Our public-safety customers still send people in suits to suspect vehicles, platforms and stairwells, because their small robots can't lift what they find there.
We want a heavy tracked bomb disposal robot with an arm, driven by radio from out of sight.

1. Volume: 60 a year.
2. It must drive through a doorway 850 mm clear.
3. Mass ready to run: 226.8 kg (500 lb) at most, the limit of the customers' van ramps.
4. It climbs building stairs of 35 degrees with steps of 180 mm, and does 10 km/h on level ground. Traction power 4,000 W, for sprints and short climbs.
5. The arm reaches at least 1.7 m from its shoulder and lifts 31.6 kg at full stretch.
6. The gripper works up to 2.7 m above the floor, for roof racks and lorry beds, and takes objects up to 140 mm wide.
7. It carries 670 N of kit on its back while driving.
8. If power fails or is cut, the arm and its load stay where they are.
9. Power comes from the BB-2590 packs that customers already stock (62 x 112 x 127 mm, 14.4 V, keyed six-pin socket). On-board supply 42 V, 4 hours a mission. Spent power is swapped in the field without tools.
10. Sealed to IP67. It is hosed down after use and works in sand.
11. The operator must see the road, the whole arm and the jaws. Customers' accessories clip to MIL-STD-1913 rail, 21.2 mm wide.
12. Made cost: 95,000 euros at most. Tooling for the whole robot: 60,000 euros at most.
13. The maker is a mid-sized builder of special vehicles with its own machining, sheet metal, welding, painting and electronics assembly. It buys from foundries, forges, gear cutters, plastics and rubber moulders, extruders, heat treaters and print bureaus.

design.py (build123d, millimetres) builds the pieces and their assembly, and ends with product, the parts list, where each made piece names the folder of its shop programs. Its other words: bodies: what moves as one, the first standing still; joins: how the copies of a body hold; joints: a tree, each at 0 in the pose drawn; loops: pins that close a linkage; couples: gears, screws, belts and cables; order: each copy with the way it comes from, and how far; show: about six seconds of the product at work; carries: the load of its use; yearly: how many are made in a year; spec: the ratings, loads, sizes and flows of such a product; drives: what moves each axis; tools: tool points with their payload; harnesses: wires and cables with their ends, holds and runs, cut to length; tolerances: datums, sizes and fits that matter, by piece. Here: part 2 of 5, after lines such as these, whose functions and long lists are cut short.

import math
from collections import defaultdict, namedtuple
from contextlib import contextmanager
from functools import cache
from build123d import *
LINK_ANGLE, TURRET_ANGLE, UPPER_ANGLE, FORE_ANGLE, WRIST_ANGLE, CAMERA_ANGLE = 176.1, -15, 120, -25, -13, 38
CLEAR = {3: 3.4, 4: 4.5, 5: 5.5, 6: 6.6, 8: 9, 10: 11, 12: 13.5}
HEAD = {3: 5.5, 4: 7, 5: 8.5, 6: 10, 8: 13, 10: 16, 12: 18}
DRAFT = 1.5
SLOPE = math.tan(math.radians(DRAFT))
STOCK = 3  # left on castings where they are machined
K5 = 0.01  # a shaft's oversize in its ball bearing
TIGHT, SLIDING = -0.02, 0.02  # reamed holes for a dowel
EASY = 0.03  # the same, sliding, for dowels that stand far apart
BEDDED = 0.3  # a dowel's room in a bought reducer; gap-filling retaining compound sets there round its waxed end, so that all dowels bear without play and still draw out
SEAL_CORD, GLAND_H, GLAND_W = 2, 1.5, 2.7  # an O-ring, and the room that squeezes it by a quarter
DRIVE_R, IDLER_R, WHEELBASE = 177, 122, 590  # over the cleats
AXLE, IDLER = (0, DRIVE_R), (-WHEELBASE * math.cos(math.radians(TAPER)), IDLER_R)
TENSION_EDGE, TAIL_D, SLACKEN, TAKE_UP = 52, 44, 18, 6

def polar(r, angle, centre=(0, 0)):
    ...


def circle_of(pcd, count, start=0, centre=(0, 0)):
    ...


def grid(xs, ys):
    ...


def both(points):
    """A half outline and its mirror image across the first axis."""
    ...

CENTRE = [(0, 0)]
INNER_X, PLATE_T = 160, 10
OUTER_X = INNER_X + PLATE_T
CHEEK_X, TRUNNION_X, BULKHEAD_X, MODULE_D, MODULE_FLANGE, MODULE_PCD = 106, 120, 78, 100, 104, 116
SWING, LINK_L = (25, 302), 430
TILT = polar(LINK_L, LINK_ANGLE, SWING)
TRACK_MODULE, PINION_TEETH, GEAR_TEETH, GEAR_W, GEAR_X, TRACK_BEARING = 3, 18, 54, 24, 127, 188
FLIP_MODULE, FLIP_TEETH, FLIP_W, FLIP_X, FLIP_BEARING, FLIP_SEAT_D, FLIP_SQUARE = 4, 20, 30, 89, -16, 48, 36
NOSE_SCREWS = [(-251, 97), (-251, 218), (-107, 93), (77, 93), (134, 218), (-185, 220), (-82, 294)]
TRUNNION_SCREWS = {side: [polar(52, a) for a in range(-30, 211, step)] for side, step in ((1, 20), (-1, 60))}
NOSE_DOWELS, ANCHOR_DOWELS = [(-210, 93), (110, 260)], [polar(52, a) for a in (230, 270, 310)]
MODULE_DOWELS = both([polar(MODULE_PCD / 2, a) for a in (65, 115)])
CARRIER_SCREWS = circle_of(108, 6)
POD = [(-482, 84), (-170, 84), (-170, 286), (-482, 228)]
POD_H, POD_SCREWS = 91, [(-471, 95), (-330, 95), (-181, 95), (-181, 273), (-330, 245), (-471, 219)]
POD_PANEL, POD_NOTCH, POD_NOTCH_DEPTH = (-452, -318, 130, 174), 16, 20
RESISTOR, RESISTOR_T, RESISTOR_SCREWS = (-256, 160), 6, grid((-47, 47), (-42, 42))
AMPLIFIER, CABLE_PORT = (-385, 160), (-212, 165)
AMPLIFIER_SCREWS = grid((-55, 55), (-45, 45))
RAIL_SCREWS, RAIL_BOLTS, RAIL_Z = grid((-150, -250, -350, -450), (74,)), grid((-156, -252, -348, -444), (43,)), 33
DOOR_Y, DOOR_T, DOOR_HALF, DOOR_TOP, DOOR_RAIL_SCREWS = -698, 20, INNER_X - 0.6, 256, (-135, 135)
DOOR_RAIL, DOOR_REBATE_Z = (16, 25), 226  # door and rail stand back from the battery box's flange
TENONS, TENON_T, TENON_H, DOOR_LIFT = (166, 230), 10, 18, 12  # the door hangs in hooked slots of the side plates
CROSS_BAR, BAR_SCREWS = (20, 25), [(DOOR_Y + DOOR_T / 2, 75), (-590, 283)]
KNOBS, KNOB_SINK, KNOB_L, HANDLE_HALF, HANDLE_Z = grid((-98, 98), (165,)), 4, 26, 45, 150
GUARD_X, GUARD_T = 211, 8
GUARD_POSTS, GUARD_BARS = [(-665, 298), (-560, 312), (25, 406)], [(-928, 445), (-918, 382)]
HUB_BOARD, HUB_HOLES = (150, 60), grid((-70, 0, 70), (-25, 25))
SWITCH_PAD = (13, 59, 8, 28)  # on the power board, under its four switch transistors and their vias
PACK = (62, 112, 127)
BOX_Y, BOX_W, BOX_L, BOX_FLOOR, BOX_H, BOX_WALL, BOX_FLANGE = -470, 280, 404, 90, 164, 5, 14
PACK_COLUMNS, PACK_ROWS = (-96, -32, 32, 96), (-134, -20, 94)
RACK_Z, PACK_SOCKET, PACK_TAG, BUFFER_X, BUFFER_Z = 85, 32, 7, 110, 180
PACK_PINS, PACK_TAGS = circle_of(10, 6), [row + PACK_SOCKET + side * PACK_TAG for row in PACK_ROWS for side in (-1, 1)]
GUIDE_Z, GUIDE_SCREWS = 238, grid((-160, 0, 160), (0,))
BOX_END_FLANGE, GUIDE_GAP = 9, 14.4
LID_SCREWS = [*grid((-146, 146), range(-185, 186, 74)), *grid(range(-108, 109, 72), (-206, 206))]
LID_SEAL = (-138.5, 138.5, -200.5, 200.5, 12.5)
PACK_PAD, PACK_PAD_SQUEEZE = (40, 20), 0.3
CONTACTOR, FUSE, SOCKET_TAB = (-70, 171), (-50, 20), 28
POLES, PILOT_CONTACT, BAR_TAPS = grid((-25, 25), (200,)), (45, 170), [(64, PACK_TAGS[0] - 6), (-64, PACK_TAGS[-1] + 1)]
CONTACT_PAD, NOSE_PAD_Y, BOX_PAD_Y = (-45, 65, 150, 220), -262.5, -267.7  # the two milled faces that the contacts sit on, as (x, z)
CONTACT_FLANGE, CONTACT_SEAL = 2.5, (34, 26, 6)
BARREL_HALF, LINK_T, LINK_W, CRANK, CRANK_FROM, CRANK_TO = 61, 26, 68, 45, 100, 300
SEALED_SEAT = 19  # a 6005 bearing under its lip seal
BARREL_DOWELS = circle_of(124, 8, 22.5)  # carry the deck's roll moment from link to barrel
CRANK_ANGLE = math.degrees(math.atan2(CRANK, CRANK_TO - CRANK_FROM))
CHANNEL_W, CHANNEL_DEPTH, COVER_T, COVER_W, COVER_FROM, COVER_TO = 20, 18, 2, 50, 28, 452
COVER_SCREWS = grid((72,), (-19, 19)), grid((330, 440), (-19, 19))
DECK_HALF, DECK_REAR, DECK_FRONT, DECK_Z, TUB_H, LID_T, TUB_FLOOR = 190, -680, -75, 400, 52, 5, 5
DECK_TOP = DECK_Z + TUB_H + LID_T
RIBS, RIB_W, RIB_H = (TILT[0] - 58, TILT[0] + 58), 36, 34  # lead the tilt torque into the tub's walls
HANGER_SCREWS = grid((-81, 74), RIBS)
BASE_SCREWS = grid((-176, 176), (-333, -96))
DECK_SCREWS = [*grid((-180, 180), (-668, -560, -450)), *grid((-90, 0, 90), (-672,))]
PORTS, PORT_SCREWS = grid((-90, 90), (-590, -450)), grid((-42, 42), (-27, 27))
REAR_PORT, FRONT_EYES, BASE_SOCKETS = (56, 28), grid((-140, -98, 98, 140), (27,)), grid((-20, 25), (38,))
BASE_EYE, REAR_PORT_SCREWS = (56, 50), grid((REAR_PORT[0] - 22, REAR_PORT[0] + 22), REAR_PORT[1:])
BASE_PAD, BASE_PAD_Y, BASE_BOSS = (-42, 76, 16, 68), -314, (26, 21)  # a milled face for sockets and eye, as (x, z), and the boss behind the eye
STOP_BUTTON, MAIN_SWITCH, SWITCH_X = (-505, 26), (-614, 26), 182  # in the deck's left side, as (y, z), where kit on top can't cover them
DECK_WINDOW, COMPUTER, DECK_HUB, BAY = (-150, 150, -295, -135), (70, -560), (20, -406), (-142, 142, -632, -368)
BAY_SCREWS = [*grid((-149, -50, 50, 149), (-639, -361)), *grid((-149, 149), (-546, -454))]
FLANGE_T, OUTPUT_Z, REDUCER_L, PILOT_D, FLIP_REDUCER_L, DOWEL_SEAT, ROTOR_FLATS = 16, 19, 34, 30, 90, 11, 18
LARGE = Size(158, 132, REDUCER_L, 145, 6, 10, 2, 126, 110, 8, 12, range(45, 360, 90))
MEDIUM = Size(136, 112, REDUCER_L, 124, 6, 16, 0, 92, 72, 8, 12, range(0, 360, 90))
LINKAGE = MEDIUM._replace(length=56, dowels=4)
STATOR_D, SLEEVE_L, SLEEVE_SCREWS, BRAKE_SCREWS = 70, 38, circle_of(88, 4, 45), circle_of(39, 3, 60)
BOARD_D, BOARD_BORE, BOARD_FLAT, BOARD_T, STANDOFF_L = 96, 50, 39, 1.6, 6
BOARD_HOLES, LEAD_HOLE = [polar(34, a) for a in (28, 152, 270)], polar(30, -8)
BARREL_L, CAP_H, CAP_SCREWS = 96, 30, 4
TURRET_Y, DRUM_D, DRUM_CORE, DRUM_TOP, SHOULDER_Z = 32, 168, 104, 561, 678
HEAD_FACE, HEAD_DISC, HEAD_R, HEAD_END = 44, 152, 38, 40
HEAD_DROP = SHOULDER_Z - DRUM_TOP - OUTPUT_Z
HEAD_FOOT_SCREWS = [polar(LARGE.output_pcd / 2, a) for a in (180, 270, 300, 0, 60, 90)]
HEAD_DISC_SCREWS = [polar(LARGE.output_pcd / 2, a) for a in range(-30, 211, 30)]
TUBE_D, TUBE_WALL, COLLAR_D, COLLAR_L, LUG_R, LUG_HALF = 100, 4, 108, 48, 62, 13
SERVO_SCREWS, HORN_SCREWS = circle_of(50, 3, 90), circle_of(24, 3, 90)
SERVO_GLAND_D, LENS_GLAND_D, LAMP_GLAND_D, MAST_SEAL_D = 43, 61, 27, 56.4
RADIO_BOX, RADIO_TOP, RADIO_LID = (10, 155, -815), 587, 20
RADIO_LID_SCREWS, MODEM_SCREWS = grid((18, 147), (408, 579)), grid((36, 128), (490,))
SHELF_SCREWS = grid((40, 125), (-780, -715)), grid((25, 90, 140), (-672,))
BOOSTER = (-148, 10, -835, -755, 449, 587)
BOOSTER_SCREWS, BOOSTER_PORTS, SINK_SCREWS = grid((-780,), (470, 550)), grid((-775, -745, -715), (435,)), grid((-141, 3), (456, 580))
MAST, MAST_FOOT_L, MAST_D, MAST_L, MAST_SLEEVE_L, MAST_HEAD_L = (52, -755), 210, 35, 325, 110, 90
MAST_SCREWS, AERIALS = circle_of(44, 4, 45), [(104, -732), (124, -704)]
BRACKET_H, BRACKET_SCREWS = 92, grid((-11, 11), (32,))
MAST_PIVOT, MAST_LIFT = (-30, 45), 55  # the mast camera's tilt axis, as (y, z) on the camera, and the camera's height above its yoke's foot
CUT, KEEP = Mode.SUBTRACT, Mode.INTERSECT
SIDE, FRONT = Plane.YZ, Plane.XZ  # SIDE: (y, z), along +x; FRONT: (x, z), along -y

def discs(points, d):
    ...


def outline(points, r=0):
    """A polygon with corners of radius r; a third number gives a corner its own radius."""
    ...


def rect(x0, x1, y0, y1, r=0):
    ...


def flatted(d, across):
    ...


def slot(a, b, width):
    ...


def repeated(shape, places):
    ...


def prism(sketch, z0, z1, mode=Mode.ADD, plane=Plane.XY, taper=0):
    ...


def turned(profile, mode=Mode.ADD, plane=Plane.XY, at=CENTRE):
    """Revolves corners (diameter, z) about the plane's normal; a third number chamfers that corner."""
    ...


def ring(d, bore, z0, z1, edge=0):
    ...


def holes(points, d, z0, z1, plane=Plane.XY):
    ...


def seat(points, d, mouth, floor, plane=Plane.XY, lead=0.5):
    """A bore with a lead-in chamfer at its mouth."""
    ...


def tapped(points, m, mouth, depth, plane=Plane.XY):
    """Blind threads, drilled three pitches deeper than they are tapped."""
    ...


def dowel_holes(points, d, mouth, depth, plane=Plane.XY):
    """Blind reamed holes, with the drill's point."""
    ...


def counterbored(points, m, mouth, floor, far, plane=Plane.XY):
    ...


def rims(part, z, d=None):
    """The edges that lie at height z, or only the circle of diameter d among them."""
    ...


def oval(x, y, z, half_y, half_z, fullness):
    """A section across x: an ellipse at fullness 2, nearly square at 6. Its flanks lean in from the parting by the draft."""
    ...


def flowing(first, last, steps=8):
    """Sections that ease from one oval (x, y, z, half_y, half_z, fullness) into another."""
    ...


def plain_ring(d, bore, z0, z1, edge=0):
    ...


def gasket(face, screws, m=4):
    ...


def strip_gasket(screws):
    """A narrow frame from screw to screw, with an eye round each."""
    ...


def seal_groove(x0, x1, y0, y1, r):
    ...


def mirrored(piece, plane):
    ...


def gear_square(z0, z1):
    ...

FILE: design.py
def make_side_plate():
    notch = IDLER[0] - TENSION_EDGE
    edge = [(-700, 62, 6), (-495, 62), (-460, RAIL_Z), (-140, RAIL_Z), (-105, 62), (120, 62), (150, 100), (150, 232), (98, 342), (48, 384), (42, 420), (8, 420), (0, 384),
            (-250, 280), (-500, 280), (-545, 328), (-685, 314), (-700, 282), (-700, 150, 6), (notch, 144, 6), (notch, 100, 6), (-700, 94, 6)]
    hook = [(0, 0), (TENON_T + 0.5, 0), (TENON_T + 0.5, DOOR_LIFT + TENON_H + 1), (-15, DOOR_LIFT + TENON_H + 1), (-15, DOOR_LIFT - 1), (0, DOOR_LIFT - 1, 2)]
    with BuildPart() as part:
        prism(outline(edge, 14), 0, PLATE_T)
        prism(slot((IDLER[0] - TAKE_UP, IDLER_R), (IDLER[0] + SLACKEN, IDLER_R), TAIL_D + 0.3), 0, PLATE_T, CUT)
        holes([AXLE], 92, 0, PLATE_T)
        holes([CABLE_PORT], 56, 0, PLATE_T)
        holes([(y, z + DRIVE_R) for y, z in CARRIER_SCREWS] + POD_SCREWS, 6, 0, PLATE_T)
        holes([(AMPLIFIER[0] + y, AMPLIFIER[1] + z) for y, z in AMPLIFIER_SCREWS] + [(BOX_Y + y, GUIDE_Z) for y, _ in GUIDE_SCREWS], 5, 0, PLATE_T)
        prism(repeated(outline(hook), grid((DOOR_Y + DOOR_T - TENON_T,), TENONS)), 0, PLATE_T, CUT)
        holes(NOSE_SCREWS + RAIL_SCREWS, CLEAR[6], 0, PLATE_T)
        holes(NOSE_DOWELS, 8 + EASY, 0, PLATE_T)
        holes(BAR_SCREWS + GUARD_POSTS + RAIL_BOLTS, CLEAR[8], 0, PLATE_T)
        holes([(IDLER_R, PLATE_T / 2)], CLEAR[5], notch, IDLER[0], SIDE)
    return part.part


def make_cross_bar():
    with BuildPart() as part:
        Box(*CROSS_BAR, 2 * INNER_X)
        for side in (-1, 1):
            tapped(CENTRE, 8, side * INNER_X, -side * 18)
    return part.part


def pod_outside():
    """z = 0 at the rim, which faces the side plate."""
    with BuildPart() as part:
        prism(outline(POD, 14), -STOCK, POD_H, taper=DRAFT)
        fillet(rims(part, POD_H), 5)
        prism(rect(*POD_PANEL, 4), POD_H, POD_H - 1, CUT, taper=30)
    return part.part


def pod_mouth():
    with BuildSketch(mode=Mode.PRIVATE) as sketch:
        add(outline(POD, 14))
        offset(amount=-5)
    return sketch.sketch


def pod_room():
    with BuildPart() as part:
        prism(pod_mouth(), -STOCK, POD_H - 5, taper=DRAFT)
        turned([(0, -STOCK), (18, -STOCK), (23, POD_H - 20), (50, POD_H), (0, POD_H)], CUT, at=POD_SCREWS)
    return part.part


def make_right_amplifier_cover():
    with BuildPart() as part:
        add(pod_outside())
        add(pod_room(), mode=CUT)
        prism(rect(-500, -150, 70, 300), -STOCK, 0, CUT)
        counterbored(POD_SCREWS, 6, POD_H, 45, 0)
        prism(slot(POD_SCREWS[4], polar(30, 100, POD_SCREWS[4]), POD_NOTCH), POD_H - POD_NOTCH_DEPTH, POD_H, CUT)
        prism(Pos(*RESISTOR) * discs(RESISTOR_SCREWS, CLEAR[4]), POD_H - 5, POD_H, CUT)
    return part.part


def make_left_amplifier_cover():
    return mirrored(make_right_amplifier_cover(), Plane.XY)


def make_cover_gasket():
    return gasket(outline(POD, 14) - pod_mouth() + discs(POD_SCREWS, 18), POD_SCREWS, 6)


def make_amplifier():
    with BuildPart() as part:
        prism(rect(-62, 62, -52, 52, 4), 0, 5)
        prism(rect(-60, 60, -38, 38, 3), 5, 48)
        prism(repeated(rect(-56, 56, -1, 1), grid((0,), range(-32, 33, 8))), 48, 58)
        holes(AMPLIFIER_SCREWS, CLEAR[5], 0, 5)
    return part.part


def make_braking_resistor():
    with BuildPart() as part:
        prism(rect(-53, 53, -48, 48, 6), -RESISTOR_T, 0)
        holes(RESISTOR_SCREWS, 4, -RESISTOR_T, 0)
    return part.part


def module_flange():
    half = MODULE_FLANGE / 2
    prism(rect(-half, half, -half, half, 11), -10, 0)
    holes(circle_of(MODULE_PCD, 4, 45), CLEAR[8], -10, 0)
    holes(circle_of(MODULE_PCD, 4, 45), 15, -10, -6)


def make_track_gearbox():
    # z = 0 on the bulkhead, +z toward the motor
    with BuildPart() as part:
        module_flange()
        turned([(22, -46), (90, -46, 2), (90, 0), (MODULE_D, 0), (MODULE_D, 8), (22, 8)])
        holes(CENTRE, 26, -46, 8)
    return part.part


def make_track_gearbox_shaft():
    shoulder = BULKHEAD_X - GEAR_X
    with BuildPart() as part:
        turned([(0, shoulder - GEAR_W), (20.03, shoulder - GEAR_W, 0.5), (20.03, shoulder), (25.9, shoulder), (25.9, -12), (0, -12)])
        prism(slot((0, shoulder - 5), (0, shoulder - 19), 6), 0, 12.5, plane=SIDE)
    return part.part


def make_track_motor():
    with BuildPart() as part:
        turned([(61, 8), (98, 8), (98, 54, 2), (80, 54), (80, 68), (50, 68), (50, 75, 1), (0, 75), (0, 52), (61, 52)])
    return part.part


def make_track_rotor():
    with BuildPart() as part:
        turned([(0, -11.5), (25.9, -11.5), (25.9, 8.5), (60, 8.5), (60, 51.5), (0, 51.5)])
    return part.part


def make_guard_plate():
    edge = [(-945, 474), (-938, 370), (-735, 278), (-670, 274), (-200, 362), (-10, 392), (86, 388, 8), (88, 412, 8), (-10, 426), (-200, 396), (-580, 330), (-708, 328), (-708, 535),
            (-775, 570), (-820, 566)]
    with BuildPart() as part:
        prism(outline(edge, 25), 0, GUARD_T)
        prism(outline([(-730, 332, 12), (-852, 392, 40), (-862, 479, 40), (-785, 548, 12), (-730, 520, 12)]), 0, GUARD_T, CUT)
        holes(GUARD_POSTS + GUARD_BARS, CLEAR[8], 0, GUARD_T)
    return part.part


def tapped_rod(d, length):
    with BuildPart() as part:
        ring(d, 0, 0, length)
        tapped(CENTRE, 8, 0, 14)
        tapped(CENTRE, 8, length, -14)
    return part.part


def make_guard_post():
    return tapped_rod(22, GUARD_X - OUTER_X)


def make_guard_bar():
    return tapped_rod(16, 2 * GUARD_X)


def make_rear_door():
    # x across, y up from the floor, z rearward
    with BuildPart() as part:
        prism(rect(-DOOR_HALF, DOOR_HALF, 88, DOOR_TOP), 0, DOOR_T)
        for z in TENONS:
            prism(rect(1 - OUTER_X, OUTER_X - 1, z, z + TENON_H), 0, TENON_T)
            holes(grid((-DOOR_HALF, DOOR_HALF), (z - 3.5, z + TENON_H + 3.5)), 7, 0, DOOR_T)  # corner reliefs
        prism(rect(-64, 64, 122, 200, 16), 0, DOOR_T, CUT)
        prism(outline([(-115, 244), (-72, 212), (72, 212), (115, 244)], 6), DOOR_T - 8, DOOR_T, CUT)
        prism(rect(-150, 150, 94, 116, 10) + repeated(rect(-16, 16, 122, 232, 10), grid((-134, 134), (0,))), 0, 9, CUT)
        prism(rect(-BOX_W / 2 - BOX_FLANGE, BOX_W / 2 + BOX_FLANGE, DOOR_REBATE_Z, DOOR_TOP + 20, 6), 0, DOOR_T - DOOR_RAIL[0], CUT)
        holes(KNOBS, 58, DOOR_T - KNOB_SINK, DOOR_T)
        holes(KNOBS, 13, DOOR_T - KNOB_SINK - 4, DOOR_T)
        holes(KNOBS, 12, 0, DOOR_T)
        tapped(grid(DOOR_RAIL_SCREWS, (DOOR_T - DOOR_RAIL[0] / 2,)), 6, -DOOR_TOP, 12, FRONT)
    return part.part


def make_door_rail():
    with BuildPart() as part:
        Box(*DOOR_RAIL, 2 * DOOR_HALF)
        holes(grid((0,), DOOR_RAIL_SCREWS), CLEAR[6], -DOOR_RAIL[1], DOOR_RAIL[1], FRONT)
    return part.part


def make_battery_knob():
    # Its tip, at z = 0, presses the battery unit into its sockets and against the buffers; a nylon patch locks the thread
    with BuildPart() as part:
        turned([(0, 0), (12, 0, 1), (12, KNOB_L), (54, KNOB_L, 1), (54, KNOB_L + 16, 4), (0, KNOB_L + 16)])
        holes(circle_of(62, 8), 14, KNOB_L + 5, KNOB_L + 16)
    return part.part


def make_battery_buffer():
    return plain_ring(25, 0, -10, 0)


# ---------------------------------------------------------------- battery unit
def battery_box_outside():
    # z = 0 under the floor
    half_w, half_l, top = BOX_W / 2, BOX_L / 2, BOX_H + STOCK
    with BuildPart() as part:
        prism(rect(-half_w, half_w, -half_l, half_l, 14), top, 0, taper=DRAFT)
        fillet(rims(part, 0), 9)
        prism(battery_lid_plan(), top, BOX_H - 8, taper=DRAFT)
        prism(rect(CONTACT_PAD[0] - 3, CONTACT_PAD[1] + 3, half_l - 10, BOX_PAD_Y - BOX_Y + STOCK + 1.5), top, CONTACT_PAD[2] - BOX_FLOOR, taper=DRAFT)
    return part.part


def battery_box_mouth():
    return rect(BOX_WALL - BOX_W / 2, BOX_W / 2 - BOX_WALL, BOX_WALL - BOX_L / 2, BOX_L / 2 - BOX_WALL, 9)


def battery_box_room():
    with BuildPart() as part:
        prism(battery_box_mouth(), BOX_H + STOCK, BOX_WALL, taper=DRAFT)
        fillet(rims(part, BOX_WALL), 3)
    return part.part


def box_end(z):
    """How far the drafted end wall lies from the box's middle at height z above the floor."""
    return BOX_L / 2 - (BOX_FLOOR + BOX_H + STOCK - z) * SLOPE


def box_rear():
    return Plane((0, -box_end(HANDLE_Z), HANDLE_Z - BOX_FLOOR), x_dir=(1, 0, 0), z_dir=(0, -1, -SLOPE))


def make_battery_box():
    with BuildPart() as part:
        add(battery_box_outside())
        add(battery_box_room(), mode=CUT)
        prism(rect(-BOX_W, BOX_W, -BOX_L, BOX_L), BOX_H, BOX_H + STOCK, CUT)
        prism(seal_groove(*LID_SEAL), BOX_H - GLAND_H, BOX_H, CUT)
        prism(rect(CONTACT_PAD[0] - 13, CONTACT_PAD[1] + 13, 0, BOX_H - 8, 9.5), BOX_Y - BOX_PAD_Y, -BOX_L, CUT, FRONT)
        holes(LID_SCREWS, 5, BOX_H - 8, BOX_H)
        holes(grid((CONTACTOR[0] - 37, CONTACTOR[0] + 37), CONTACTOR[1:]), 4, 0, BOX_WALL)
        holes([(x, z - BOX_FLOOR) for x, z in POLES], 20, BOX_Y - BOX_PAD_Y, -BOX_L / 2 + 12, FRONT)
        holes([(PILOT_CONTACT[0], PILOT_CONTACT[1] - BOX_FLOOR)], 12, BOX_Y - BOX_PAD_Y, -BOX_L / 2 + 12, FRONT)
        holes(grid((-HANDLE_HALF, HANDLE_HALF), (0,)), CLEAR[5], -BOX_WALL - 1, 1, box_rear())
    return part.part


def make_battery_handle():
    half = HANDLE_HALF
    with BuildPart() as part:
        with BuildLine(FRONT) as path:
            FilletPolyline((-half, 0), (-half, 46), (half, 46), (half, 0), radius=16)
        sweep(discs([(-half, 0)], 12), path.line)
        tapped(grid((-half, half), (0,)), 5, 0, 10)
    return part.part


def battery_lid_plan():
    return rect(-BOX_W / 2 - BOX_FLANGE, BOX_W / 2 + BOX_FLANGE, -BOX_L / 2 - BOX_END_FLANGE, BOX_L / 2 + BOX_END_FLANGE, 10)


def make_battery_lid():
    with BuildPart() as part:
        prism(battery_lid_plan(), 0, 3)
        holes(LID_SCREWS, CLEAR[5], 0, 3)
    return part.part

def make_battery_guide():
    # The box's flange slides in a flared channel, which also holds it down by the lid's screws
    half, floor = GUIDE_SCREWS[-1][0] + 30, BOX_FLOOR + BOX_H - 8 - GUIDE_Z
    mouth = [(half - 18, floor), (half + 6, floor - 4), (half + 6, floor + GUIDE_GAP + 4), (half - 18, floor + GUIDE_GAP)]
    with BuildPart() as part:
        prism(rect(-half, half, -7, floor + 22), 0, 18)
        prism(outline([*mouth, *((-x, y) for x, y in reversed(mouth))]), INNER_X - BOX_W / 2 - BOX_FLANGE - 1, 18, CUT)
        counterbored(GUIDE_SCREWS, 5, 18, 12, 0)
    return part.part


def make_battery_pack():
    with BuildPart() as part:
        prism(rect(-PACK[0] / 2, PACK[0] / 2, -PACK[1] / 2, PACK[1] / 2, 4), 0, PACK[2])
        prism(Pos(0, PACK_SOCKET) * (discs(CENTRE, 20) + rect(0, 12, -1.5, 1.5)), PACK[2] - 6, PACK[2], CUT)  # the keyed six-pin socket SC-C-179495 of MIL-PRF-32383/3
        prism(Pos(0, PACK_SOCKET) * discs(PACK_PINS, 1.6), PACK[2] - 13, PACK[2], CUT)
    return part.part


def make_pack_plug():
    # Joins the pack's two 14.4 V sections side by side: pins 4 and 5 to the rear tag, 1 and 2 to the front one
    with BuildPart() as part:
        turned([(0, -6), (19.8, -6, 1), (19.8, 0), (0, 0)])
        prism(rect(0, 11.8, -1.3, 1.3), -5, 0)
        prism(discs(PACK_PINS, 1.6), -12, -6)
        prism(discs(grid((0,), (-PACK_TAG, PACK_TAG)), 4), 0, 1.5)
    return part.part


def make_fuse_insert():
    return plain_ring(5, 4, -4, 0)


def make_pack_rack():
    half = BOX_W / 2 - BOX_WALL - (BOX_H + STOCK - RACK_Z) * SLOPE
    with BuildPart() as part:
        prism(rect(-half, half, (BOX_W - BOX_L) / 2 - half, PACK_ROWS[2] + 62, 9), 0, 2)
        prism(repeated(rect(-PACK[0] / 2 - 0.1, PACK[0] / 2 + 0.1, -PACK[1] / 2 - 0.1, PACK[1] / 2 + 0.1, 4), grid(PACK_COLUMNS, PACK_ROWS)), 0, 2, CUT)
    return part.part


def make_series_bar():
    ends = [(0, 0), (0, PACK_TAGS[2] - PACK_TAGS[1])]
    with BuildPart() as part:
        prism(rect(-8, 8, -4.5, ends[1][1] + 4.5, 3), 0, 1.5)
        holes(ends, 4.1, 0, 1.5)
    return part.part


def make_end_bar():
    with BuildPart() as part:
        prism(rect(-108, 108, -4.5, 16, 4), 0, 1.5)
        holes(grid(PACK_COLUMNS, (0,)), 4.1, 0, 1.5)
    return part.part


def make_contact_plate():
    with BuildPart() as part:
        prism(rect(-130, 130, -190, 150, 8), 0, 5)
        holes(BAR_TAPS, 20, 0, 5)
        holes(grid((FUSE[0] - 18, FUSE[0] + 18), FUSE[1:]), 5, 0, 5)
    return part.part


def make_pack_pad():
    room = BOX_H - BOX_WALL - PACK[2] - 6.5
    with BuildPart() as part:
        prism(rect(0, round(room / (1 - PACK_PAD_SQUEEZE)), -PACK_PAD[0] / 2, PACK_PAD[0] / 2), 0, PACK_PAD[1])  # the lid squeezes it with about 40 N
    return part.part


def make_contactor():
    with BuildPart() as part:
        prism(rect(-43, 43, -8, 8, 4) - discs(grid((-37, 37), (0,)), CLEAR[4]), 0, 3)
        prism(rect(-30, 30, -18, 18, 6), 0, 62)
        turned([(0, 62), (12, 62), (12, 65), (5, 65), (5, 73), (0, 73)], at=grid((-17, 17), (0,)))
    return part.part


def make_main_fuse():
    with BuildPart() as part:
        prism(rect(-24, 24, -7, 7, 3) - discs(grid((-18, 18), (0,)), CLEAR[4]), 0, 4)
        prism(rect(-12, 12, -34, 34, 3), 0, 12)
        turned([(0, 12), (12, 12), (12, 14), (5, 14), (5, 22), (0, 22)], at=grid((0,), (-22, 22)))
    return part.part


def make_stop_button():
    with BuildPart() as part:
        turned([(0, -20), (22, -20), (22, 0), (30, 0), (30, 8), (20, 8), (20, 14), (40, 14), (40, 26, 5), (0, 26)])
    return part.part


def make_main_switch():
    with BuildPart() as part:
        turned([(0, -20), (22, -20), (22, 0), (30, 0), (30, 8, 1), (0, 8)])
        prism(rect(-3, 3, -13, 13, 2), 8, 18)
    return part.part


def make_power_pin():
    with BuildPart() as part:
        turned([(0, -12), (20, -12, 0.5), (20, 0), (24, 0), (24, CONTACT_FLANGE), (8, CONTACT_FLANGE), (8, 20, 1), (0, 20)])
    return part.part


def make_power_socket():
    with BuildPart() as part:
        turned([(0, -18), (20, -18, 0.5), (20, 0), (24, 0), (24, CONTACT_FLANGE), (8, CONTACT_FLANGE, 1), (8, -16), (0, -16)])
        prism(rect(-7, 7, -4, 2), -34, -18)
        holes([(0, -SOCKET_TAB)], 5, -2, 4, FRONT)
    return part.part


def make_contact_seal():
    # Shuts each contact in a dry cell of its own when the knobs clamp the battery unit
    return plain_ring(*CONTACT_SEAL[:2], 0, CONTACT_SEAL[2])


def make_branch_block():
    # z = 0 on the socket's tab; three terminals face +y
    with BuildPart() as part:
        prism(rect(-22, 22, -5.5, 15, 2), 0, 18)
        counterbored(CENTRE, 5, 18, 6, 0)
    return part.part


def make_pilot_pin():
    # Shorter than the power pins: it makes last and breaks first
    with BuildPart() as part:
        turned([(0, -12), (12, -12, 0.5), (12, 0), (16, 0), (16, CONTACT_FLANGE), (5, CONTACT_FLANGE), (5, 12, 1), (0, 12)])
    return part.part


def make_pilot_socket():
    with BuildPart() as part:
        turned([(0, -14), (12, -14, 0.5), (12, 0), (16, 0), (16, CONTACT_FLANGE), (5, CONTACT_FLANGE, 1), (5, -8), (0, -8)])
    return part.part


def make_hub_board():
    with BuildPart() as part:
        prism(rect(-HUB_BOARD[0] / 2, HUB_BOARD[0] / 2, -HUB_BOARD[1] / 2, HUB_BOARD[1] / 2, 3), 0, BOARD_T)
        holes(HUB_HOLES, 3.2, 0, BOARD_T)
    return part.part


def make_power_board():
    return make_hub_board()


def make_switch_pad():
    # Leads the soft-start switch's heat into the nose's floor; drawn as the board squeezes it
    with BuildPart() as part:
        prism(rect(*SWITCH_PAD), 0, STANDOFF_L)
    return part.part


# ---------------------------------------------------------------- joint drives
def reducer_case(size):
    with BuildPart() as part:
        turned([(size.output + 0.1, -FLANGE_T), (size.flange, -FLANGE_T, 1), (size.flange, 0), (size.body - 0.04, 0), (size.body - 0.04, size.length, 1), (30.1, size.length),
                (30.1, size.length - 26), (size.output + 0.1, size.length - 26)])
        holes(flange_screws(size), CLEAR[size.screw], -FLANGE_T, 0)
        holes(flange_screws(size), HEAD[size.screw] + 0.4, -FLANGE_T, -9)
        holes(SLEEVE_SCREWS, 4, size.length - 10, size.length)
        if size.dowels:
            holes(flange_dowels(size), 6 + BEDDED, -DOWEL_SEAT, 0)
    return part.part


def reducer_output(size):
    top = size.length - 26.1
    with BuildPart() as part:
        turned([(14.08, -OUTPUT_Z - 3), (PILOT_D - 0.04, -OUTPUT_Z - 3, 0.5), (PILOT_D - 0.04, -OUTPUT_Z), (size.output, -OUTPUT_Z, 0.5), (size.output, top), (14.08, top)])
        holes(output_screws(size), size.output_screw, -OUTPUT_Z, 0)
        if size.output_dowels:
            holes(output_dowels(size), 10 + BEDDED, -OUTPUT_Z, DOWEL_SEAT + 1 - OUTPUT_Z)
    return part.part


def flange_screws(size):
    return circle_of(size.pcd, size.screws, 180 / size.screws)


def flange_dowels(size):
    return circle_of(size.pcd, size.dowels)


def output_dowels(size):
    return [polar(size.output_pcd / 2, angle) for angle in size.output_dowels]


def output_screws(size):
    return [polar(size.output_pcd / 2, angle) for angle in range(0, 360, 360 // size.output_screws) if angle not in size.output_dowels]


def cap_screws(size):
    return circle_of(size.pcd - 1.5, CAP_SCREWS, 45)


def flatted_ring(d, z0, z1, play):
    """A ring that the rotor shaft's two flats drive."""
    with BuildPart() as part:
        prism(discs(CENTRE, d) - flatted(20 + play, ROTOR_FLATS + play), z0, z1)
    return part.part


def make_reducer_input():
    return flatted_ring(30, -25.9, 0, 0.02)


def make_flipper_reducer():
    with BuildPart() as part:
        module_flange()
        prism(discs(MODULE_DOWELS, 15), -10, 0)
        holes(MODULE_DOWELS, 8 + BEDDED, -10, 0)
        ring(MODULE_D, 0, 0, FLIP_REDUCER_L)
        turned([(0, -10), (54.1, -10), (54.1, FLIP_REDUCER_L - 26), (30.1, FLIP_REDUCER_L - 26), (30.1, FLIP_REDUCER_L), (0, FLIP_REDUCER_L)], CUT)
        holes(SLEEVE_SCREWS, 4, FLIP_REDUCER_L - 10, FLIP_REDUCER_L)
    return part.part


def make_flipper_reducer_output():
    shoulder, top = BULKHEAD_X - FLIP_X, FLIP_REDUCER_L - 26.1
    clip = shoulder - FLIP_W
    with BuildPart() as part:
        turned([(0, clip - 5), (35, clip - 5, 0.5), (35, clip - 1.6), (33, clip - 1.6), (33, clip), (FLIP_SEAT_D, clip), (FLIP_SEAT_D, shoulder), (54, shoulder), (54, top),
                (14.08, top), (14.08, top - 28), (0, top - 28)])
        gear_square(clip, shoulder)
    return part.part


def make_motor_sleeve():
    # z = 0 on the reducer's back, as for all that it holds
    with BuildPart() as part:
        turned([(STATOR_D + 0.06, 0, 0.5), (97, 0, 0.5), (97, 4, 0.5), (78, 4), (78, SLEEVE_L, 0.5), (29, SLEEVE_L), (29, SLEEVE_L - 1), (31.99, SLEEVE_L - 1), (31.99, 29, 0.5), (67, 29), (67, 27),
                (STATOR_D + 0.06, 27)])
        holes(SLEEVE_SCREWS, CLEAR[4], 0, 4)
        holes(BRAKE_SCREWS, 3, 29, SLEEVE_L)
        tapped(BOARD_HOLES, 3, SLEEVE_L, -5.8)
        holes([LEAD_HOLE], 6.5, 29, SLEEVE_L)
    return part.part


def rotor_shaft_blank():
    with BuildPart() as part:
        turned([(15, -24), (19.96, -24, 0.5), (19.96, 0), (21.96, 0, 0.3), (21.96, 27), (23.6, 27), (23.6, 30), (20 + K5, 30), (20 + K5, 54.5, 0.5), (15, 54.5)])
    return part.part


def make_rotor_shaft():
    with BuildPart() as part:
        add(rotor_shaft_blank())
        for z0, z1 in ((-24, 0), (46, 54.5)):
            prism(discs(CENTRE, 21) - flatted(22, ROTOR_FLATS), z0, z1, CUT)
    return part.part


def make_wire_tube():
    # Turns with the output: it shields the harness from the rotor and carries the output encoder's ring
    return plain_ring(14, 12, -54, 62)


def make_cable_bush():
    return plain_ring(12.8, 5, 0, 8)


def make_edge_bush():
    # Keeps the wires off the tube's end
    with BuildPart() as part:
        turned([(9.5, 56), (12.04, 56, 0.3), (12.04, 62), (15, 62), (15, 64), (9.5, 64)])
        fillet(rims(part, 64, 9.5), 1.5)
    return part.part


def make_gap_pad():
    # Leads the bridge's heat into the motor sleeve
    with BuildPart() as part:
        prism(rect(-8, 8, -6, 6), 0, STANDOFF_L - 0.8)
    return part.part


def make_brake():
    with BuildPart() as part:
        turned([(22, 0), (46, 0), (46, 14), (22, 14), (22, 12), (34, 12), (34, 8), (22, 8)])
        holes(BRAKE_SCREWS, CLEAR[3], 0, 14)
    return part.part


def make_encoder_head():
    with BuildPart() as part:
        ring(46, 31, 0, 6)
        holes(BRAKE_SCREWS, CLEAR[3], 0, 6)
    return part.part


def make_slip_ring():
    with BuildPart() as part:
        turned([(18.1, 0), (46, 0), (46, 5), (26, 5), (26, 32, 1), (0, 32), (0, 29), (18.1, 29)])
        holes(BRAKE_SCREWS, CLEAR[3], 0, 5)
    return part.part


def make_slip_ring_rotor():
    with BuildPart() as part:
        turned([(13.92, 0), (18, 0), (18, 28.9), (0, 28.9), (0, 4), (13.92, 4)])
    return part.part


def make_joint_board():
    with BuildPart() as part:
        ring(BOARD_D, BOARD_BORE, 0, BOARD_T)
        prism(rect(BOARD_FLAT, BOARD_D, -BOARD_D, BOARD_D), 0, BOARD_T, CUT)
        prism(slot((0, 0), LEAD_HOLE, 7), 0, BOARD_T, CUT)
        holes(BOARD_HOLES, 3.2, 0, BOARD_T)
    return part.part


# ---------------------------------------------------------------- linkage and deck
def barrel_screws(side):
    """All on the side of the drive; on the other, those that leave the cable its way."""
    return [p for k, p in enumerate(flange_screws(MEDIUM)) if side > 0 or k % 4 in (1, 2)]


def make_drive_barrel():
    with BuildPart() as part:
        turned(both([(MEDIUM.body, BARREL_HALF, 0.5), (MEDIUM.flange, BARREL_HALF, 0.5), (MEDIUM.flange, BARREL_HALF - 22), (MEDIUM.body + 10, BARREL_HALF - 22)]))
        for side in (-1, 1):
            tapped(barrel_screws(side), 6, side * BARREL_HALF, -side * 13)
            dowel_holes(BARREL_DOWELS, 6 + TIGHT, side * BARREL_HALF, -side * DOWEL_SEAT)
    return part.part


def trunnion(side, profile):
    with BuildPart() as part:
        turned([*profile, (87.88, 0), (125, 0), (125, 6, 0.5), (profile[0][0], 6, 1)])
        holes(TRUNNION_SCREWS[side], CLEAR[8], 0, 6)
    return part.part


def make_swing_anchor():
    # Holds the swing reducer's output against the chassis
    face, output = BARREL_HALF + LINK_T + OUTPUT_Z - TRUNNION_X, Plane.XY.rotated((0, 0, LINK_ANGLE))
    with BuildPart() as part:
        add(trunnion(1, [(PILOT_D, face, 0.5), (87.88, face, 1)]))
        counterbored(output_screws(LINKAGE), 8, 6, -2.5, face, output)
        holes(output_dowels(LINKAGE), 10 + TIGHT, face, 6, output)
        holes(ANCHOR_DOWELS, 8 + SLIDING, 0, 6)
    return part.part


def make_swing_trunnion():
    face = BARREL_HALF + LINK_T - TRUNNION_X
    end = face - SEALED_SEAT
    return trunnion(-1, [(18, end, 1), (25 + K5, end, 0.5), (25 + K5, end + 12), (30, end + 12, 0.5), (30, face + 3), (87.88, face + 3, 1)])


def link_arm():
    """x from the swing axis to the tilt axis, z outward from the barrel."""
    top = MEDIUM.output / 2
    with BuildPart() as part:
        with BuildSketch() as plan:
            add(discs(CENTRE, MEDIUM.flange) + discs([(LINK_L, 0)], 2 * top) + rect(0, LINK_L, -LINK_W / 2, LINK_W / 2))
            fillet(plan.vertices().filter_by(lambda v: abs(abs(v.Y) - LINK_W / 2) < 0.001), 30)
        extrude(amount=CRANK + LINK_T)
        under = [(-80, 0), (CRANK_FROM, 0), (CRANK_TO, CRANK), (LINK_L + 60, CRANK)]
        crank = [under[0], under[1], (*under[2], 12), under[3], *((x, z + LINK_T, 12 * (x == CRANK_FROM)) for x, z in reversed(under))]
        prism(outline(crank), -80, 80, KEEP, FRONT)
        dowel_holes(BARREL_DOWELS, 6 + SLIDING, 0, DOWEL_SEAT)
    return part.part


def make_drive_arm():
    with BuildPart() as part:
        add(link_arm())
        seat(CENTRE, MEDIUM.body, LINK_T, 0)
        holes(barrel_screws(1), CLEAR[6], 0, LINK_T)
        dowel_holes(flange_dowels(LINKAGE), 6 + TIGHT, LINK_T, -DOWEL_SEAT)
        seat([(LINK_L, 0)], PILOT_D, CRANK, CRANK + 4)
        counterbored([(LINK_L + x, y) for x, y in output_screws(LINKAGE)], 8, CRANK + LINK_T, CRANK + 17, CRANK)
        holes([(LINK_L + x, y) for x, y in output_dowels(LINKAGE)], 10 + TIGHT, CRANK, CRANK + LINK_T)
    return part.part


def crank_face():
    return Plane((CRANK_FROM, 0, LINK_T), x_dir=(CRANK_TO - CRANK_FROM, 0, CRANK), z_dir=(-CRANK, 0, CRANK_TO - CRANK_FROM))


def make_cable_arm():
    end = CRANK - 1 - SEALED_SEAT
    with BuildPart() as part:
        add(link_arm())
        turned([(0, CRANK), (30, CRANK), (30, end + 12), (25 + K5, end + 12), (25 + K5, end, 0.5), (0, end)], at=[(LINK_L, 0)])
        seat(CENTRE, 46.98, LINK_T, LINK_T - SEALED_SEAT)
        holes(CENTRE, 41, 0, LINK_T)
        counterbored(barrel_screws(-1), 6, LINK_T, LINK_T - 7, 0)
        prism(slot((44, 0), (CRANK_FROM + 4, 0), CHANNEL_W), LINK_T - CHANNEL_DEPTH, LINK_T + 10, CUT)  # the cable's channel
        prism(slot((0, 0), (math.hypot(CRANK, CRANK_TO - CRANK_FROM), 0), CHANNEL_W), -CHANNEL_DEPTH, 10, CUT, crank_face())
        prism(slot((CRANK_TO, 0), (LINK_L, 0), CHANNEL_W), CRANK + LINK_T - CHANNEL_DEPTH, CRANK + LINK_T, CUT)
        holes([(44, 0)], 18, 0, LINK_T)
        holes([(LINK_L, 0)], 16, 0, CRANK + LINK_T)
        tapped(COVER_SCREWS[0], 4, LINK_T, -8)
        tapped(COVER_SCREWS[1], 4, CRANK + LINK_T, -8)
    return part.part


def make_channel_cover():
    lift = COVER_T * math.tan(math.radians(CRANK_ANGLE / 2))
    with BuildPart() as part:
        prism(outline([(COVER_FROM, 0), (CRANK_FROM, 0, 12), (CRANK_TO - 1, CRANK, 10), (COVER_TO, CRANK), (COVER_TO, CRANK + COVER_T), (CRANK_TO - 1 - lift, CRANK + COVER_T, 12),
                       (CRANK_FROM - lift, COVER_T, 10), (COVER_FROM, COVER_T)]), -COVER_W / 2, COVER_W / 2, plane=FRONT)
        holes(COVER_SCREWS[0] + COVER_SCREWS[1], CLEAR[4], 0, CRANK + COVER_T)
    return part.part


def hanger(thickness, screw_z):
    """x forward, y up from the tilt axis."""
    half, top = MEDIUM.flange / 2, DECK_Z - TILT[1]
    with BuildPart() as part:
        prism((discs(CENTRE, 2 * half) & rect(-half, half, -half, 0)) + rect(-half, half, 0, top), 0, thickness)
        tapped([(y - TILT[0], screw_z) for y in RIBS], 10, -top, 24, FRONT)
        dowel_holes(BARREL_DOWELS, 6 + SLIDING, 0, DOWEL_SEAT)
    return part.part


def make_drive_hanger():
    with BuildPart() as part:
        add(hanger(LINK_T, HANGER_SCREWS[2][0] - BARREL_HALF))
        seat(CENTRE, MEDIUM.body, LINK_T, 0)
        holes(barrel_screws(1), CLEAR[6], 0, LINK_T)
        dowel_holes(flange_dowels(LINKAGE), 6 + TIGHT, LINK_T, -DOWEL_SEAT)
    return part.part


def make_cable_hanger():
    thickness, middle = CRANK - 1, -HANGER_SCREWS[0][0] - BARREL_HALF
    with BuildPart() as part:
        add(hanger(thickness, middle))
        counterbored(barrel_screws(-1), 6, thickness, 19, 0)
        seat(CENTRE, 46.98, thickness, thickness - SEALED_SEAT)
        holes(CENTRE, 41, 0, thickness)
        holes(CENTRE, 100, 0, 21.5)
        holes([(0, 12)], 18, -70, -40, FRONT)
    return part.part


def deck_plan():
    return rect(-DECK_HALF, DECK_HALF, DECK_REAR, DECK_FRONT, 14)


def make_deck_tub():
    inner, walls = DECK_HALF - 26, [DECK_REAR + 16, *(y + side * RIB_W / 2 for y in RIBS for side in (-1, 1)), DECK_FRONT - 12]
    with BuildPart() as part:
        prism(deck_plan(), 0, TUB_H)
        prism(rect(-inner, inner, walls[0], walls[-1], 16), RIB_H, TUB_H, CUT)
        for rear, front in zip(walls[::2], walls[1::2]):
            prism(rect(-inner, inner, rear, front, 16), TUB_FLOOR, RIB_H, CUT)
        for side in (-1, 1):
            prism(repeated(rect(-38, 38, 10, 42, 10), grid((-614, -505, -394, -272, -158)[2 * (side < 0):], (0,))), side * DECK_HALF, side * (DECK_HALF - 18), CUT, SIDE)
        switches = [STOP_BUTTON, MAIN_SWITCH]  # each in a shallow pocket, with room for its nut behind a wall of 5
        prism(repeated(rect(-38, 38, -16, 16, 10), switches), -DECK_HALF, -SWITCH_X, CUT, SIDE)
        prism(repeated(rect(5 - SWITCH_X, -150, -23, 23, 8), [(0, y) for y, _ in switches]), TUB_FLOOR, TUB_H, CUT)
        holes(switches, 22.3, -SWITCH_X, 5 - SWITCH_X, SIDE)  # IEC 60947-5-1 panel holes
        holes(HANGER_SCREWS, CLEAR[10], 0, RIB_H)
        holes([(-BARREL_HALF - 12, TILT[0])], 18, 0, TUB_FLOOR)
        holes([(DECK_HUB[0] + x, DECK_HUB[1] + y) for x, y in HUB_HOLES], 3, 0, TUB_FLOOR)
        holes([(COMPUTER[0] + x, COMPUTER[1] + y) for x, y in AMPLIFIER_SCREWS], 4, 0, TUB_FLOOR)
        tapped(DECK_SCREWS, 5, TUB_H, -10)
        tapped(BASE_SCREWS, 12, TUB_H, -28)
        tapped(SHELF_SCREWS[1], 8, 0, 14)
        holes([REAR_PORT], 22, -DECK_REAR - 17, -DECK_REAR, FRONT)
        tapped(REAR_PORT_SCREWS, 6, -DECK_REAR, -10, FRONT)
        holes(FRONT_EYES, 24, -DECK_FRONT, -DECK_FRONT + 13, FRONT)
    return part.part


def make_deck_lid():
    with BuildPart() as part:
        prism(deck_plan(), 0, LID_T)
        prism(rect(*BAY, 12), 0, LID_T, CUT)
        holes(BAY_SCREWS, 4, 0, LID_T)
        holes(DECK_SCREWS, CLEAR[5], 0, LID_T)
        holes(BASE_SCREWS, CLEAR[12], 0, LID_T)
        prism(rect(*DECK_WINDOW, 20), 0, LID_T, CUT)
    return part.part


def port_screws():
    return [(x + u, y + v) for x, y in PORTS for u, v in PORT_SCREWS]


def make_bay_cover():
    # Computer and hub board come out here while the arm stays on
    with BuildPart() as part:
        prism(rect(BAY[0] - 13, BAY[1] + 13, BAY[2] - 13, BAY[3] + 13, 6), 0, LID_T)
        prism(repeated(rect(-34, 34, -19, 19, 6), PORTS), 0, LID_T, CUT)
        holes(port_screws(), 4, 0, LID_T)
        holes(BAY_SCREWS, CLEAR[4], 0, LID_T)
    return part.part


def make_bay_gasket():
    return strip_gasket(BAY_SCREWS)


def make_port_gasket():
    return strip_gasket(PORT_SCREWS)


def make_port_cover():
    with BuildPart() as part:
        prism(rect(-50, 50, -35, 35, 8), 0, 3)
        holes(PORT_SCREWS, CLEAR[4], 0, 3)
    return part.part


def make_computer():
    with BuildPart() as part:
        prism(rect(-62, 62, -52, 52, 4), 0, 3)
        prism(rect(-60, 60, -38, 38, 3), 3, 36)
        holes(AMPLIFIER_SCREWS, CLEAR[4], 0, 3)
    return part.part


def panel_eye(recess):
    with BuildPart() as part:
        turned([(0, -32), (24, -32, 1), (24, 0), (32, 0), (32, 9, 1.5), (22, 9), (20, 9 - recess), (0, 9 - recess)])
    return part.part


def make_drive_camera():
    return panel_eye(3)


def make_payload_socket():
    return panel_eye(8)


# ---------------------------------------------------------------- radio and mast
def make_radio_shelf():
    with BuildPart() as part:
        prism(rect(*RADIO_BOX[:3], DECK_REAR + 60, 8), 0, 8)
        holes(SHELF_SCREWS[0] + SHELF_SCREWS[1], CLEAR[8], 0, 8)
    return part.part


def radio_face():
    return rect(*RADIO_BOX[:2], DECK_Z, RADIO_TOP, 6)


def radio_mouth():
    return rect(RADIO_BOX[0] + 6, RADIO_BOX[1] - 6, DECK_Z + 14, RADIO_TOP - 12, 14)


def make_radio_gasket():
    return gasket(radio_face() - radio_mouth(), RADIO_LID_SCREWS)


def make_radio_box():
    rear, front = -RADIO_BOX[2] - RADIO_LID, -DECK_REAR
    with BuildPart() as part:
        prism(radio_face(), front, rear, plane=FRONT)
        prism(radio_mouth(), front + 12, rear, CUT, FRONT)
        tapped(RADIO_LID_SCREWS, 4, rear, -10, FRONT)
        holes([(REAR_PORT[0], DECK_Z + REAR_PORT[1])], 22, front, front + 12, FRONT)
        holes([(REAR_PORT[0], DECK_Z + REAR_PORT[1])], 28, front, front + 1.5, FRONT)  # for an O-ring
        holes([(x, DECK_Z + z) for x, z in REAR_PORT_SCREWS], CLEAR[6], front, front + 12, FRONT)
        tapped(MODEM_SCREWS, 4, front + 12, -7, FRONT)
        holes(SHELF_SCREWS[0], 8, DECK_Z, DECK_Z + 16)
        holes([(MAST[0] + x, MAST[1] + y) for x, y in MAST_SCREWS], CLEAR[6], RADIO_TOP - 13, RADIO_TOP)
        holes([MAST], 22, RADIO_TOP - 13, RADIO_TOP)
        holes(AERIALS, 12, RADIO_TOP - 16, RADIO_TOP)
        holes(BOOSTER_SCREWS, CLEAR[6], RADIO_BOX[0], RADIO_BOX[0] + 7, SIDE)
        holes(BOOSTER_PORTS, 12, RADIO_BOX[0], RADIO_BOX[0] + 10, SIDE)
    return part.part


def make_gland(cable):
    # Its insert is drawn shut on the cable
    with BuildPart() as part:
        turned([(0, -6), (12, -6, 0.5), (12, 5), (15, 5), (15, 16, 2), (0, 16)])
        prism(outline(circle_of(17.3, 6)), 0, 3)
        turned([(0, -6), (8, -6), (8, 8), (cable, 9), (cable, 15), (8, 16), (0, 16)], CUT)
    return part.part


def make_radio_lid():
    with BuildPart() as part:
        prism(radio_face(), 0, RADIO_LID)
        fillet(rims(part, RADIO_LID), 2)
        prism(radio_mouth(), 0, RADIO_LID - 4, CUT)
        counterbored(RADIO_LID_SCREWS, 4, RADIO_LID, 12, 0)
    return part.part


def make_radio_modem():
    with BuildPart() as part:
        prism(rect(-52, 52, -40, 40, 4), 0, 3)
        prism(rect(-40, 40, -38, 38, 3), 3, 28)
        holes(grid((-46, 46), (0,)), CLEAR[4], 0, 3)
    return part.part


def make_radio_booster():
    with BuildPart() as part:
        prism(rect(*BOOSTER[:2], *BOOSTER[4:], 5), -BOOSTER[3], -BOOSTER[2], plane=FRONT)
        holes(SINK_SCREWS, 4, -BOOSTER[2] - 10, -BOOSTER[2], FRONT)
        holes(BOOSTER_SCREWS, 6, BOOSTER[1] - 12, BOOSTER[1], SIDE)
    return part.part


def make_heat_sink():
    middle = (BOOSTER[0] + BOOSTER[1]) / 2, (BOOSTER[4] + BOOSTER[5]) / 2
    with BuildPart() as part:
        prism(rect(*BOOSTER[:2], *BOOSTER[4:], 5), 0, 5)
        with BuildSketch(Plane.XY.offset(5)):
            with Locations(middle), GridLocations(20, 20, 7, 6):
                RectangleRounded(9, 9, 2)
        extrude(amount=20)
        holes(SINK_SCREWS, CLEAR[4], 0, 5)
    return part.part


def make_aerial():
    with BuildPart() as part:
        turned([(0, -14), (12, -14, 0.5), (12, 0), (19, 0), (19, 22, 2), (14, 26), (14, 90), (11, 100), (10, 250, 2), (0, 250)])
    return part.part


def make_mast_foot():
    with BuildPart() as part:
        turned([(22, 0), (64, 0, 1), (64, 50), (46, 110), (42, MAST_FOOT_L, 1), (MAST_D + 0.1, MAST_FOOT_L, 0.5), (MAST_D + 0.1, MAST_FOOT_L - 40), (22, MAST_FOOT_L - 40)])
        tapped(MAST_SCREWS, 6, 0, 15)
        prism(discs(CENTRE, MAST_SEAL_D + GLAND_W) - discs(CENTRE, MAST_SEAL_D - GLAND_W), 0, GLAND_H, CUT)
    return part.part


def make_mast_tube():
    return plain_ring(MAST_D, MAST_D - 6, 0, MAST_L)


def make_mast_sleeve():
    return plain_ring(42, MAST_D + 0.2, 0, MAST_SLEEVE_L)


def make_mast_head():
    with BuildPart() as part:
        turned([(MAST_D + 0.1, 0, 0.5), (42, 0, 1), (42, 34), (50, 44), (50, MAST_HEAD_L - 22), (60, MAST_HEAD_L - 14), (60, MAST_HEAD_L), (40.1, MAST_HEAD_L), (40.1, MAST_HEAD_L - 30),
                (25, MAST_HEAD_L - 30), (25, 20), (MAST_D + 0.1, 20)])
        seat(CENTRE, SERVO_GLAND_D, MAST_HEAD_L, MAST_HEAD_L - GLAND_W)
        tapped(SERVO_SCREWS, 4, MAST_HEAD_L, -9)
    return part.part


def make_camera_servo():
    with BuildPart() as part:
        turned([(0, -24), (40, -24, 1), (40, 0), (60, 0), (60, 3), (34.1, 3), (34.1, -8), (0, -8)])
        holes(SERVO_SCREWS, CLEAR[4], 0, 3)
    return part.part


def make_camera_servo_output():
    with BuildPart() as part:
        ring(34, 0, -7.9, 9)
        holes(HORN_SCREWS, 4, -1, 9)
    return part.part

def make_mast_bracket():
    # A cranked neck: y forward, z up from the servo's output
    with BuildPart() as part:
        prism(outline([(-22, 0), (46, 0, 10), (84, 44, 10), (84, BRACKET_H), (18, BRACKET_H), (18, BRACKET_H - 6), (66, BRACKET_H - 6, 8), (66, 48, 8), (34, 6, 8), (-22, 6)]), -20, 20, plane=SIDE)
        holes(HORN_SCREWS, CLEAR[4], 0, 6)
        holes(CENTRE, 13, 0, 6)
        holes(BRACKET_SCREWS, CLEAR[5], BRACKET_H - 6, BRACKET_H)
    return part.part


def make_mast_yoke():
    # z = 0 on the bracket; the camera tilts between the two cheeks
    pivot = MAST_PIVOT[0], MAST_PIVOT[1] + MAST_LIFT
    with BuildPart() as part:
        prism(rect(-54, 54, -18, 44, 8), 0, 12)
        for side in (-1, 1):
            prism(slot((13, 19), pivot, 36), side * 44, side * 54, plane=SIDE)
            holes([pivot], 24.1, side * 44, side * 50.1, SIDE)
        holes(BRACKET_SCREWS, 5, 0, 10)
    return part.part


def make_mast_camera():
    with BuildPart() as part:
        prism(outline([(-92, 12), (-40, 0), (92, 0), (98, 78), (-85, 98)], 8), -42, 42, plane=SIDE)
        fillet(part.edges().filter_by(lambda e: abs(e.center().X) > 41), 5)
        turned([(0, -92), (56, -92), (56, -104), (46, -104), (44, -100), (0, -100)], plane=FRONT, at=[(0, 40)])
        prism(discs([MAST_PIVOT], 24), -50, 50, plane=SIDE)
    return part.part


# ---------------------------------------------------------------- arm
def base_shell(wall):
    """The base's hipped body and the neck that carries the drum; z = 0 on the deck."""
    rows = [(-STOCK, 186, -313, -116), (63, 183, -310, -119), (121 - wall, 95, -245, -124)]
    with BuildPart() as part:
        loft([Plane.XY.offset(z - wall * (z == 63) / 2) * rect(wall - half, half - wall, rear + wall, front - wall, 24 - wall) for z, half, rear, front in rows], ruled=True)
        with BuildPart() as neck:
            prism(rect(wall - 74, 74 - wall, -150, TURRET_Y, 12), -STOCK, 98 - wall, taper=2)
            fillet(rims(neck, 98 - wall), 8 - wall / 2)
    return part.part


def arm_base_outside():
    high = DRUM_TOP - DECK_TOP + STOCK
    with BuildPart() as part:
        add(base_shell(0))
        prism(outline([(-DECK_HALF, -350), (DECK_HALF, -350), (DECK_HALF, -80), (70, TURRET_Y + 20), (-70, TURRET_Y + 20), (-DECK_HALF, -80)], 14), -STOCK, 12, taper=DRAFT)
        prism(rect(BASE_PAD[0] - 2, BASE_PAD[1] + 2, BASE_PAD_Y - STOCK - 1, BASE_PAD_Y + 20, 3), 10, BASE_PAD[3], taper=DRAFT)
        turned([(0, -STOCK), (DRUM_D, -STOCK), (DRUM_D - 6, high), (0, high)], at=[(0, TURRET_Y)])
        for side in (-1, 1):
            gusset = lambda r: polar(r, 270 + side * 58, (0, TURRET_Y))
            loft([Plane.XY.offset(10) * slot(gusset(74), gusset(178), 12), Plane.XY.offset(96) * slot(gusset(74), gusset(82), 7)], ruled=True)
    return part.part


def arm_base_room():
    high = DRUM_TOP - DECK_TOP + STOCK
    with BuildPart() as part:
        add(base_shell(6))
        prism(rect(-80, 80, DECK_FRONT - 14, TURRET_Y), -STOCK, 6, CUT)  # a floor shuts the neck ahead of the deck
        turned([(0, -STOCK), (DRUM_D - 12, -STOCK), (DRUM_D - 6, 110), (0, 110)], CUT, at=[(0, TURRET_Y)])
        turned([(0, -STOCK), (LARGE.body - 2 * STOCK, -STOCK), (DRUM_CORE, high), (0, high)], at=[(0, TURRET_Y)])
        prism(slot(BASE_EYE, (BASE_EYE[0], BASE_PAD[3] + 10), BASE_BOSS[0]), -BASE_PAD_Y - BASE_BOSS[1], -BASE_PAD_Y, CUT, FRONT)
        prism(rect(-18, 18, 16, 52, 10), 50 - TURRET_Y, 95 - TURRET_Y, plane=FRONT)  # the cable's window
    return part.part


def make_arm_base():
    high, drum = DRUM_TOP - DECK_TOP, Pos(0, TURRET_Y) * Rot(0, 0, -90)
    with BuildPart() as part:
        add(arm_base_outside())
        add(arm_base_room(), mode=CUT)
        prism(rect(-300, 300, -400, 200), -STOCK, 0, CUT)
        holes([(0, TURRET_Y)], DRUM_D + 20, high, high + STOCK)
        seat([(0, TURRET_Y)], LARGE.body, high, 0)
        seat([(0, TURRET_Y)], LARGE.body, 0, high, lead=1)  # leads the cap's O-ring in
        tapped(flange_screws(LARGE), 6, high, -13, Plane(drum))
        dowel_holes(flange_dowels(LARGE), 6 + TIGHT, high, -DOWEL_SEAT, Plane(drum))
        tapped(cap_screws(LARGE), 4, 0, 10, Plane(drum))
        holes(BASE_SCREWS, CLEAR[12], 0, 12)
        holes(BASE_SCREWS, 22, 11, 12)
        prism(rect(BASE_PAD[0] - 3, BASE_PAD[1] + 3, BASE_PAD_Y - 2 * STOCK, BASE_PAD_Y), *BASE_PAD[2:], CUT)
        holes(BASE_SOCKETS, 24, 300, 320, FRONT)
        holes([BASE_EYE], 12, -BASE_PAD_Y - BASE_BOSS[1], -BASE_PAD_Y, FRONT)
    return part.part


def make_turret_head():
    # The origin lies where the turret's and the shoulder's axes cross
    foot, disc = 16 - HEAD_DROP, 14 - HEAD_FACE
    with BuildPart() as part:
        prism(slot((0, 0), (0, -HEAD_DROP), HEAD_DISC), -HEAD_FACE, disc, plane=SIDE)
        fillet(part.faces().sort_by(Axis.X)[-1].edges(), 6)
        with BuildSketch(mode=Mode.PRIVATE) as back:
            add(discs(CENTRE, HEAD_DISC) + rect(-HEAD_R, HEAD_R, foot, 0))
            fillet(back.vertices().filter_by(lambda v: foot + 1 < v.Y < -1), 9.5)
        prism(back.sketch, -HEAD_FACE, disc, KEEP, SIDE)
        waist = [(-HEAD_R - 10, foot - 1), (-HEAD_R - 10, foot), (-HEAD_R, foot, 9.5), (-HEAD_R, 0)]
        prism(discs(CENTRE, 2 * HEAD_R) + outline([*waist, *((-y, *rest) for y, *rest in reversed(waist))]), -HEAD_FACE, HEAD_END, plane=SIDE)
        ring(132, 0, -HEAD_DROP, foot)
        seat(CENTRE, PILOT_D, -HEAD_FACE, 0, SIDE)
        holes(CENTRE, 40.1, -26, HEAD_END, SIDE)
        seat(CENTRE, SERVO_GLAND_D, HEAD_END, HEAD_END - GLAND_W, SIDE)
        seat(CENTRE, PILOT_D, -HEAD_DROP, 0)
        counterbored(HEAD_FOOT_SCREWS[1:], 8, foot + 10, foot - 8.5, -HEAD_DROP)
        prism(rect(-12.5, 12.5, foot - 8.5, foot + 6, 5.5), -70, -HEAD_FACE - 3, CUT, SIDE)
        holes(HEAD_FOOT_SCREWS[:1], CLEAR[8], -HEAD_DROP, foot)
        counterbored(HEAD_DISC_SCREWS, 8, disc, disc - 6.5, -HEAD_FACE, SIDE)
        dowel_holes(output_dowels(LARGE), 10 + TIGHT, -HEAD_DROP, 9.5)
        dowel_holes(output_dowels(LARGE), 10 + TIGHT, -HEAD_FACE, 9.5, SIDE)
        tapped(SERVO_SCREWS, 4, HEAD_END, -9, SIDE)
    return part.part


def joint_outside(d, neck, offset):
    """A barrel on z, whose neck flows along x into the spigot for an arm tube."""
    mid, swell = BARREL_L / 2, 2 * SLOPE * (BARREL_L / 2 + STOCK)
    spigot = TUBE_D / 2 - TUBE_WALL + STOCK
    with BuildPart() as part:
        turned([(0, -STOCK), (d, -STOCK), (d + swell, mid), (d, BARREL_L + STOCK), (0, BARREL_L + STOCK)], plane=Plane.XY.rotated((0, 0, 180)))
        loft(flowing((0, 0, mid, d / 2 - 3, mid - 4, 4), (neck + STOCK, offset, mid, TUBE_D / 2 + 1, TUBE_D / 2, 2)))
        loft([oval(x, offset, mid, spigot + 0.5, spigot, 2) for x in (neck, neck + COLLAR_L + STOCK)])
    return part.part


def joint_room(bore, neck, offset, floor=-STOCK):
    mid = BARREL_L / 2
    with BuildPart() as part:
        prism(Rot(0, 0, 180) * discs(CENTRE, bore - 2 * STOCK), floor, BARREL_L + STOCK)
        loft(flowing((0, 0, mid + 2, bore / 2 - 6, mid - 14, 3.5), (neck, offset, mid, 37, 37, 2)))
        loft([oval(x, offset, mid, 36, 36, 2) for x in (neck - 2, neck + COLLAR_L + STOCK)])
    return part.part


def spigot_plane(neck, offset):
    return Plane((neck, offset, BARREL_L / 2), x_dir=(0, 1, 0), z_dir=(1, 0, 0))


def collar_holes(d, plane=Plane.XY, z=COLLAR_L / 2):
    """Four holes across collar, tube and spigot."""
    for angle in (45, 135):
        holes([(0, z)], d, -COLLAR_D, COLLAR_D, Plane(plane.location * Rot(0, 0, angle) * SIDE.location))
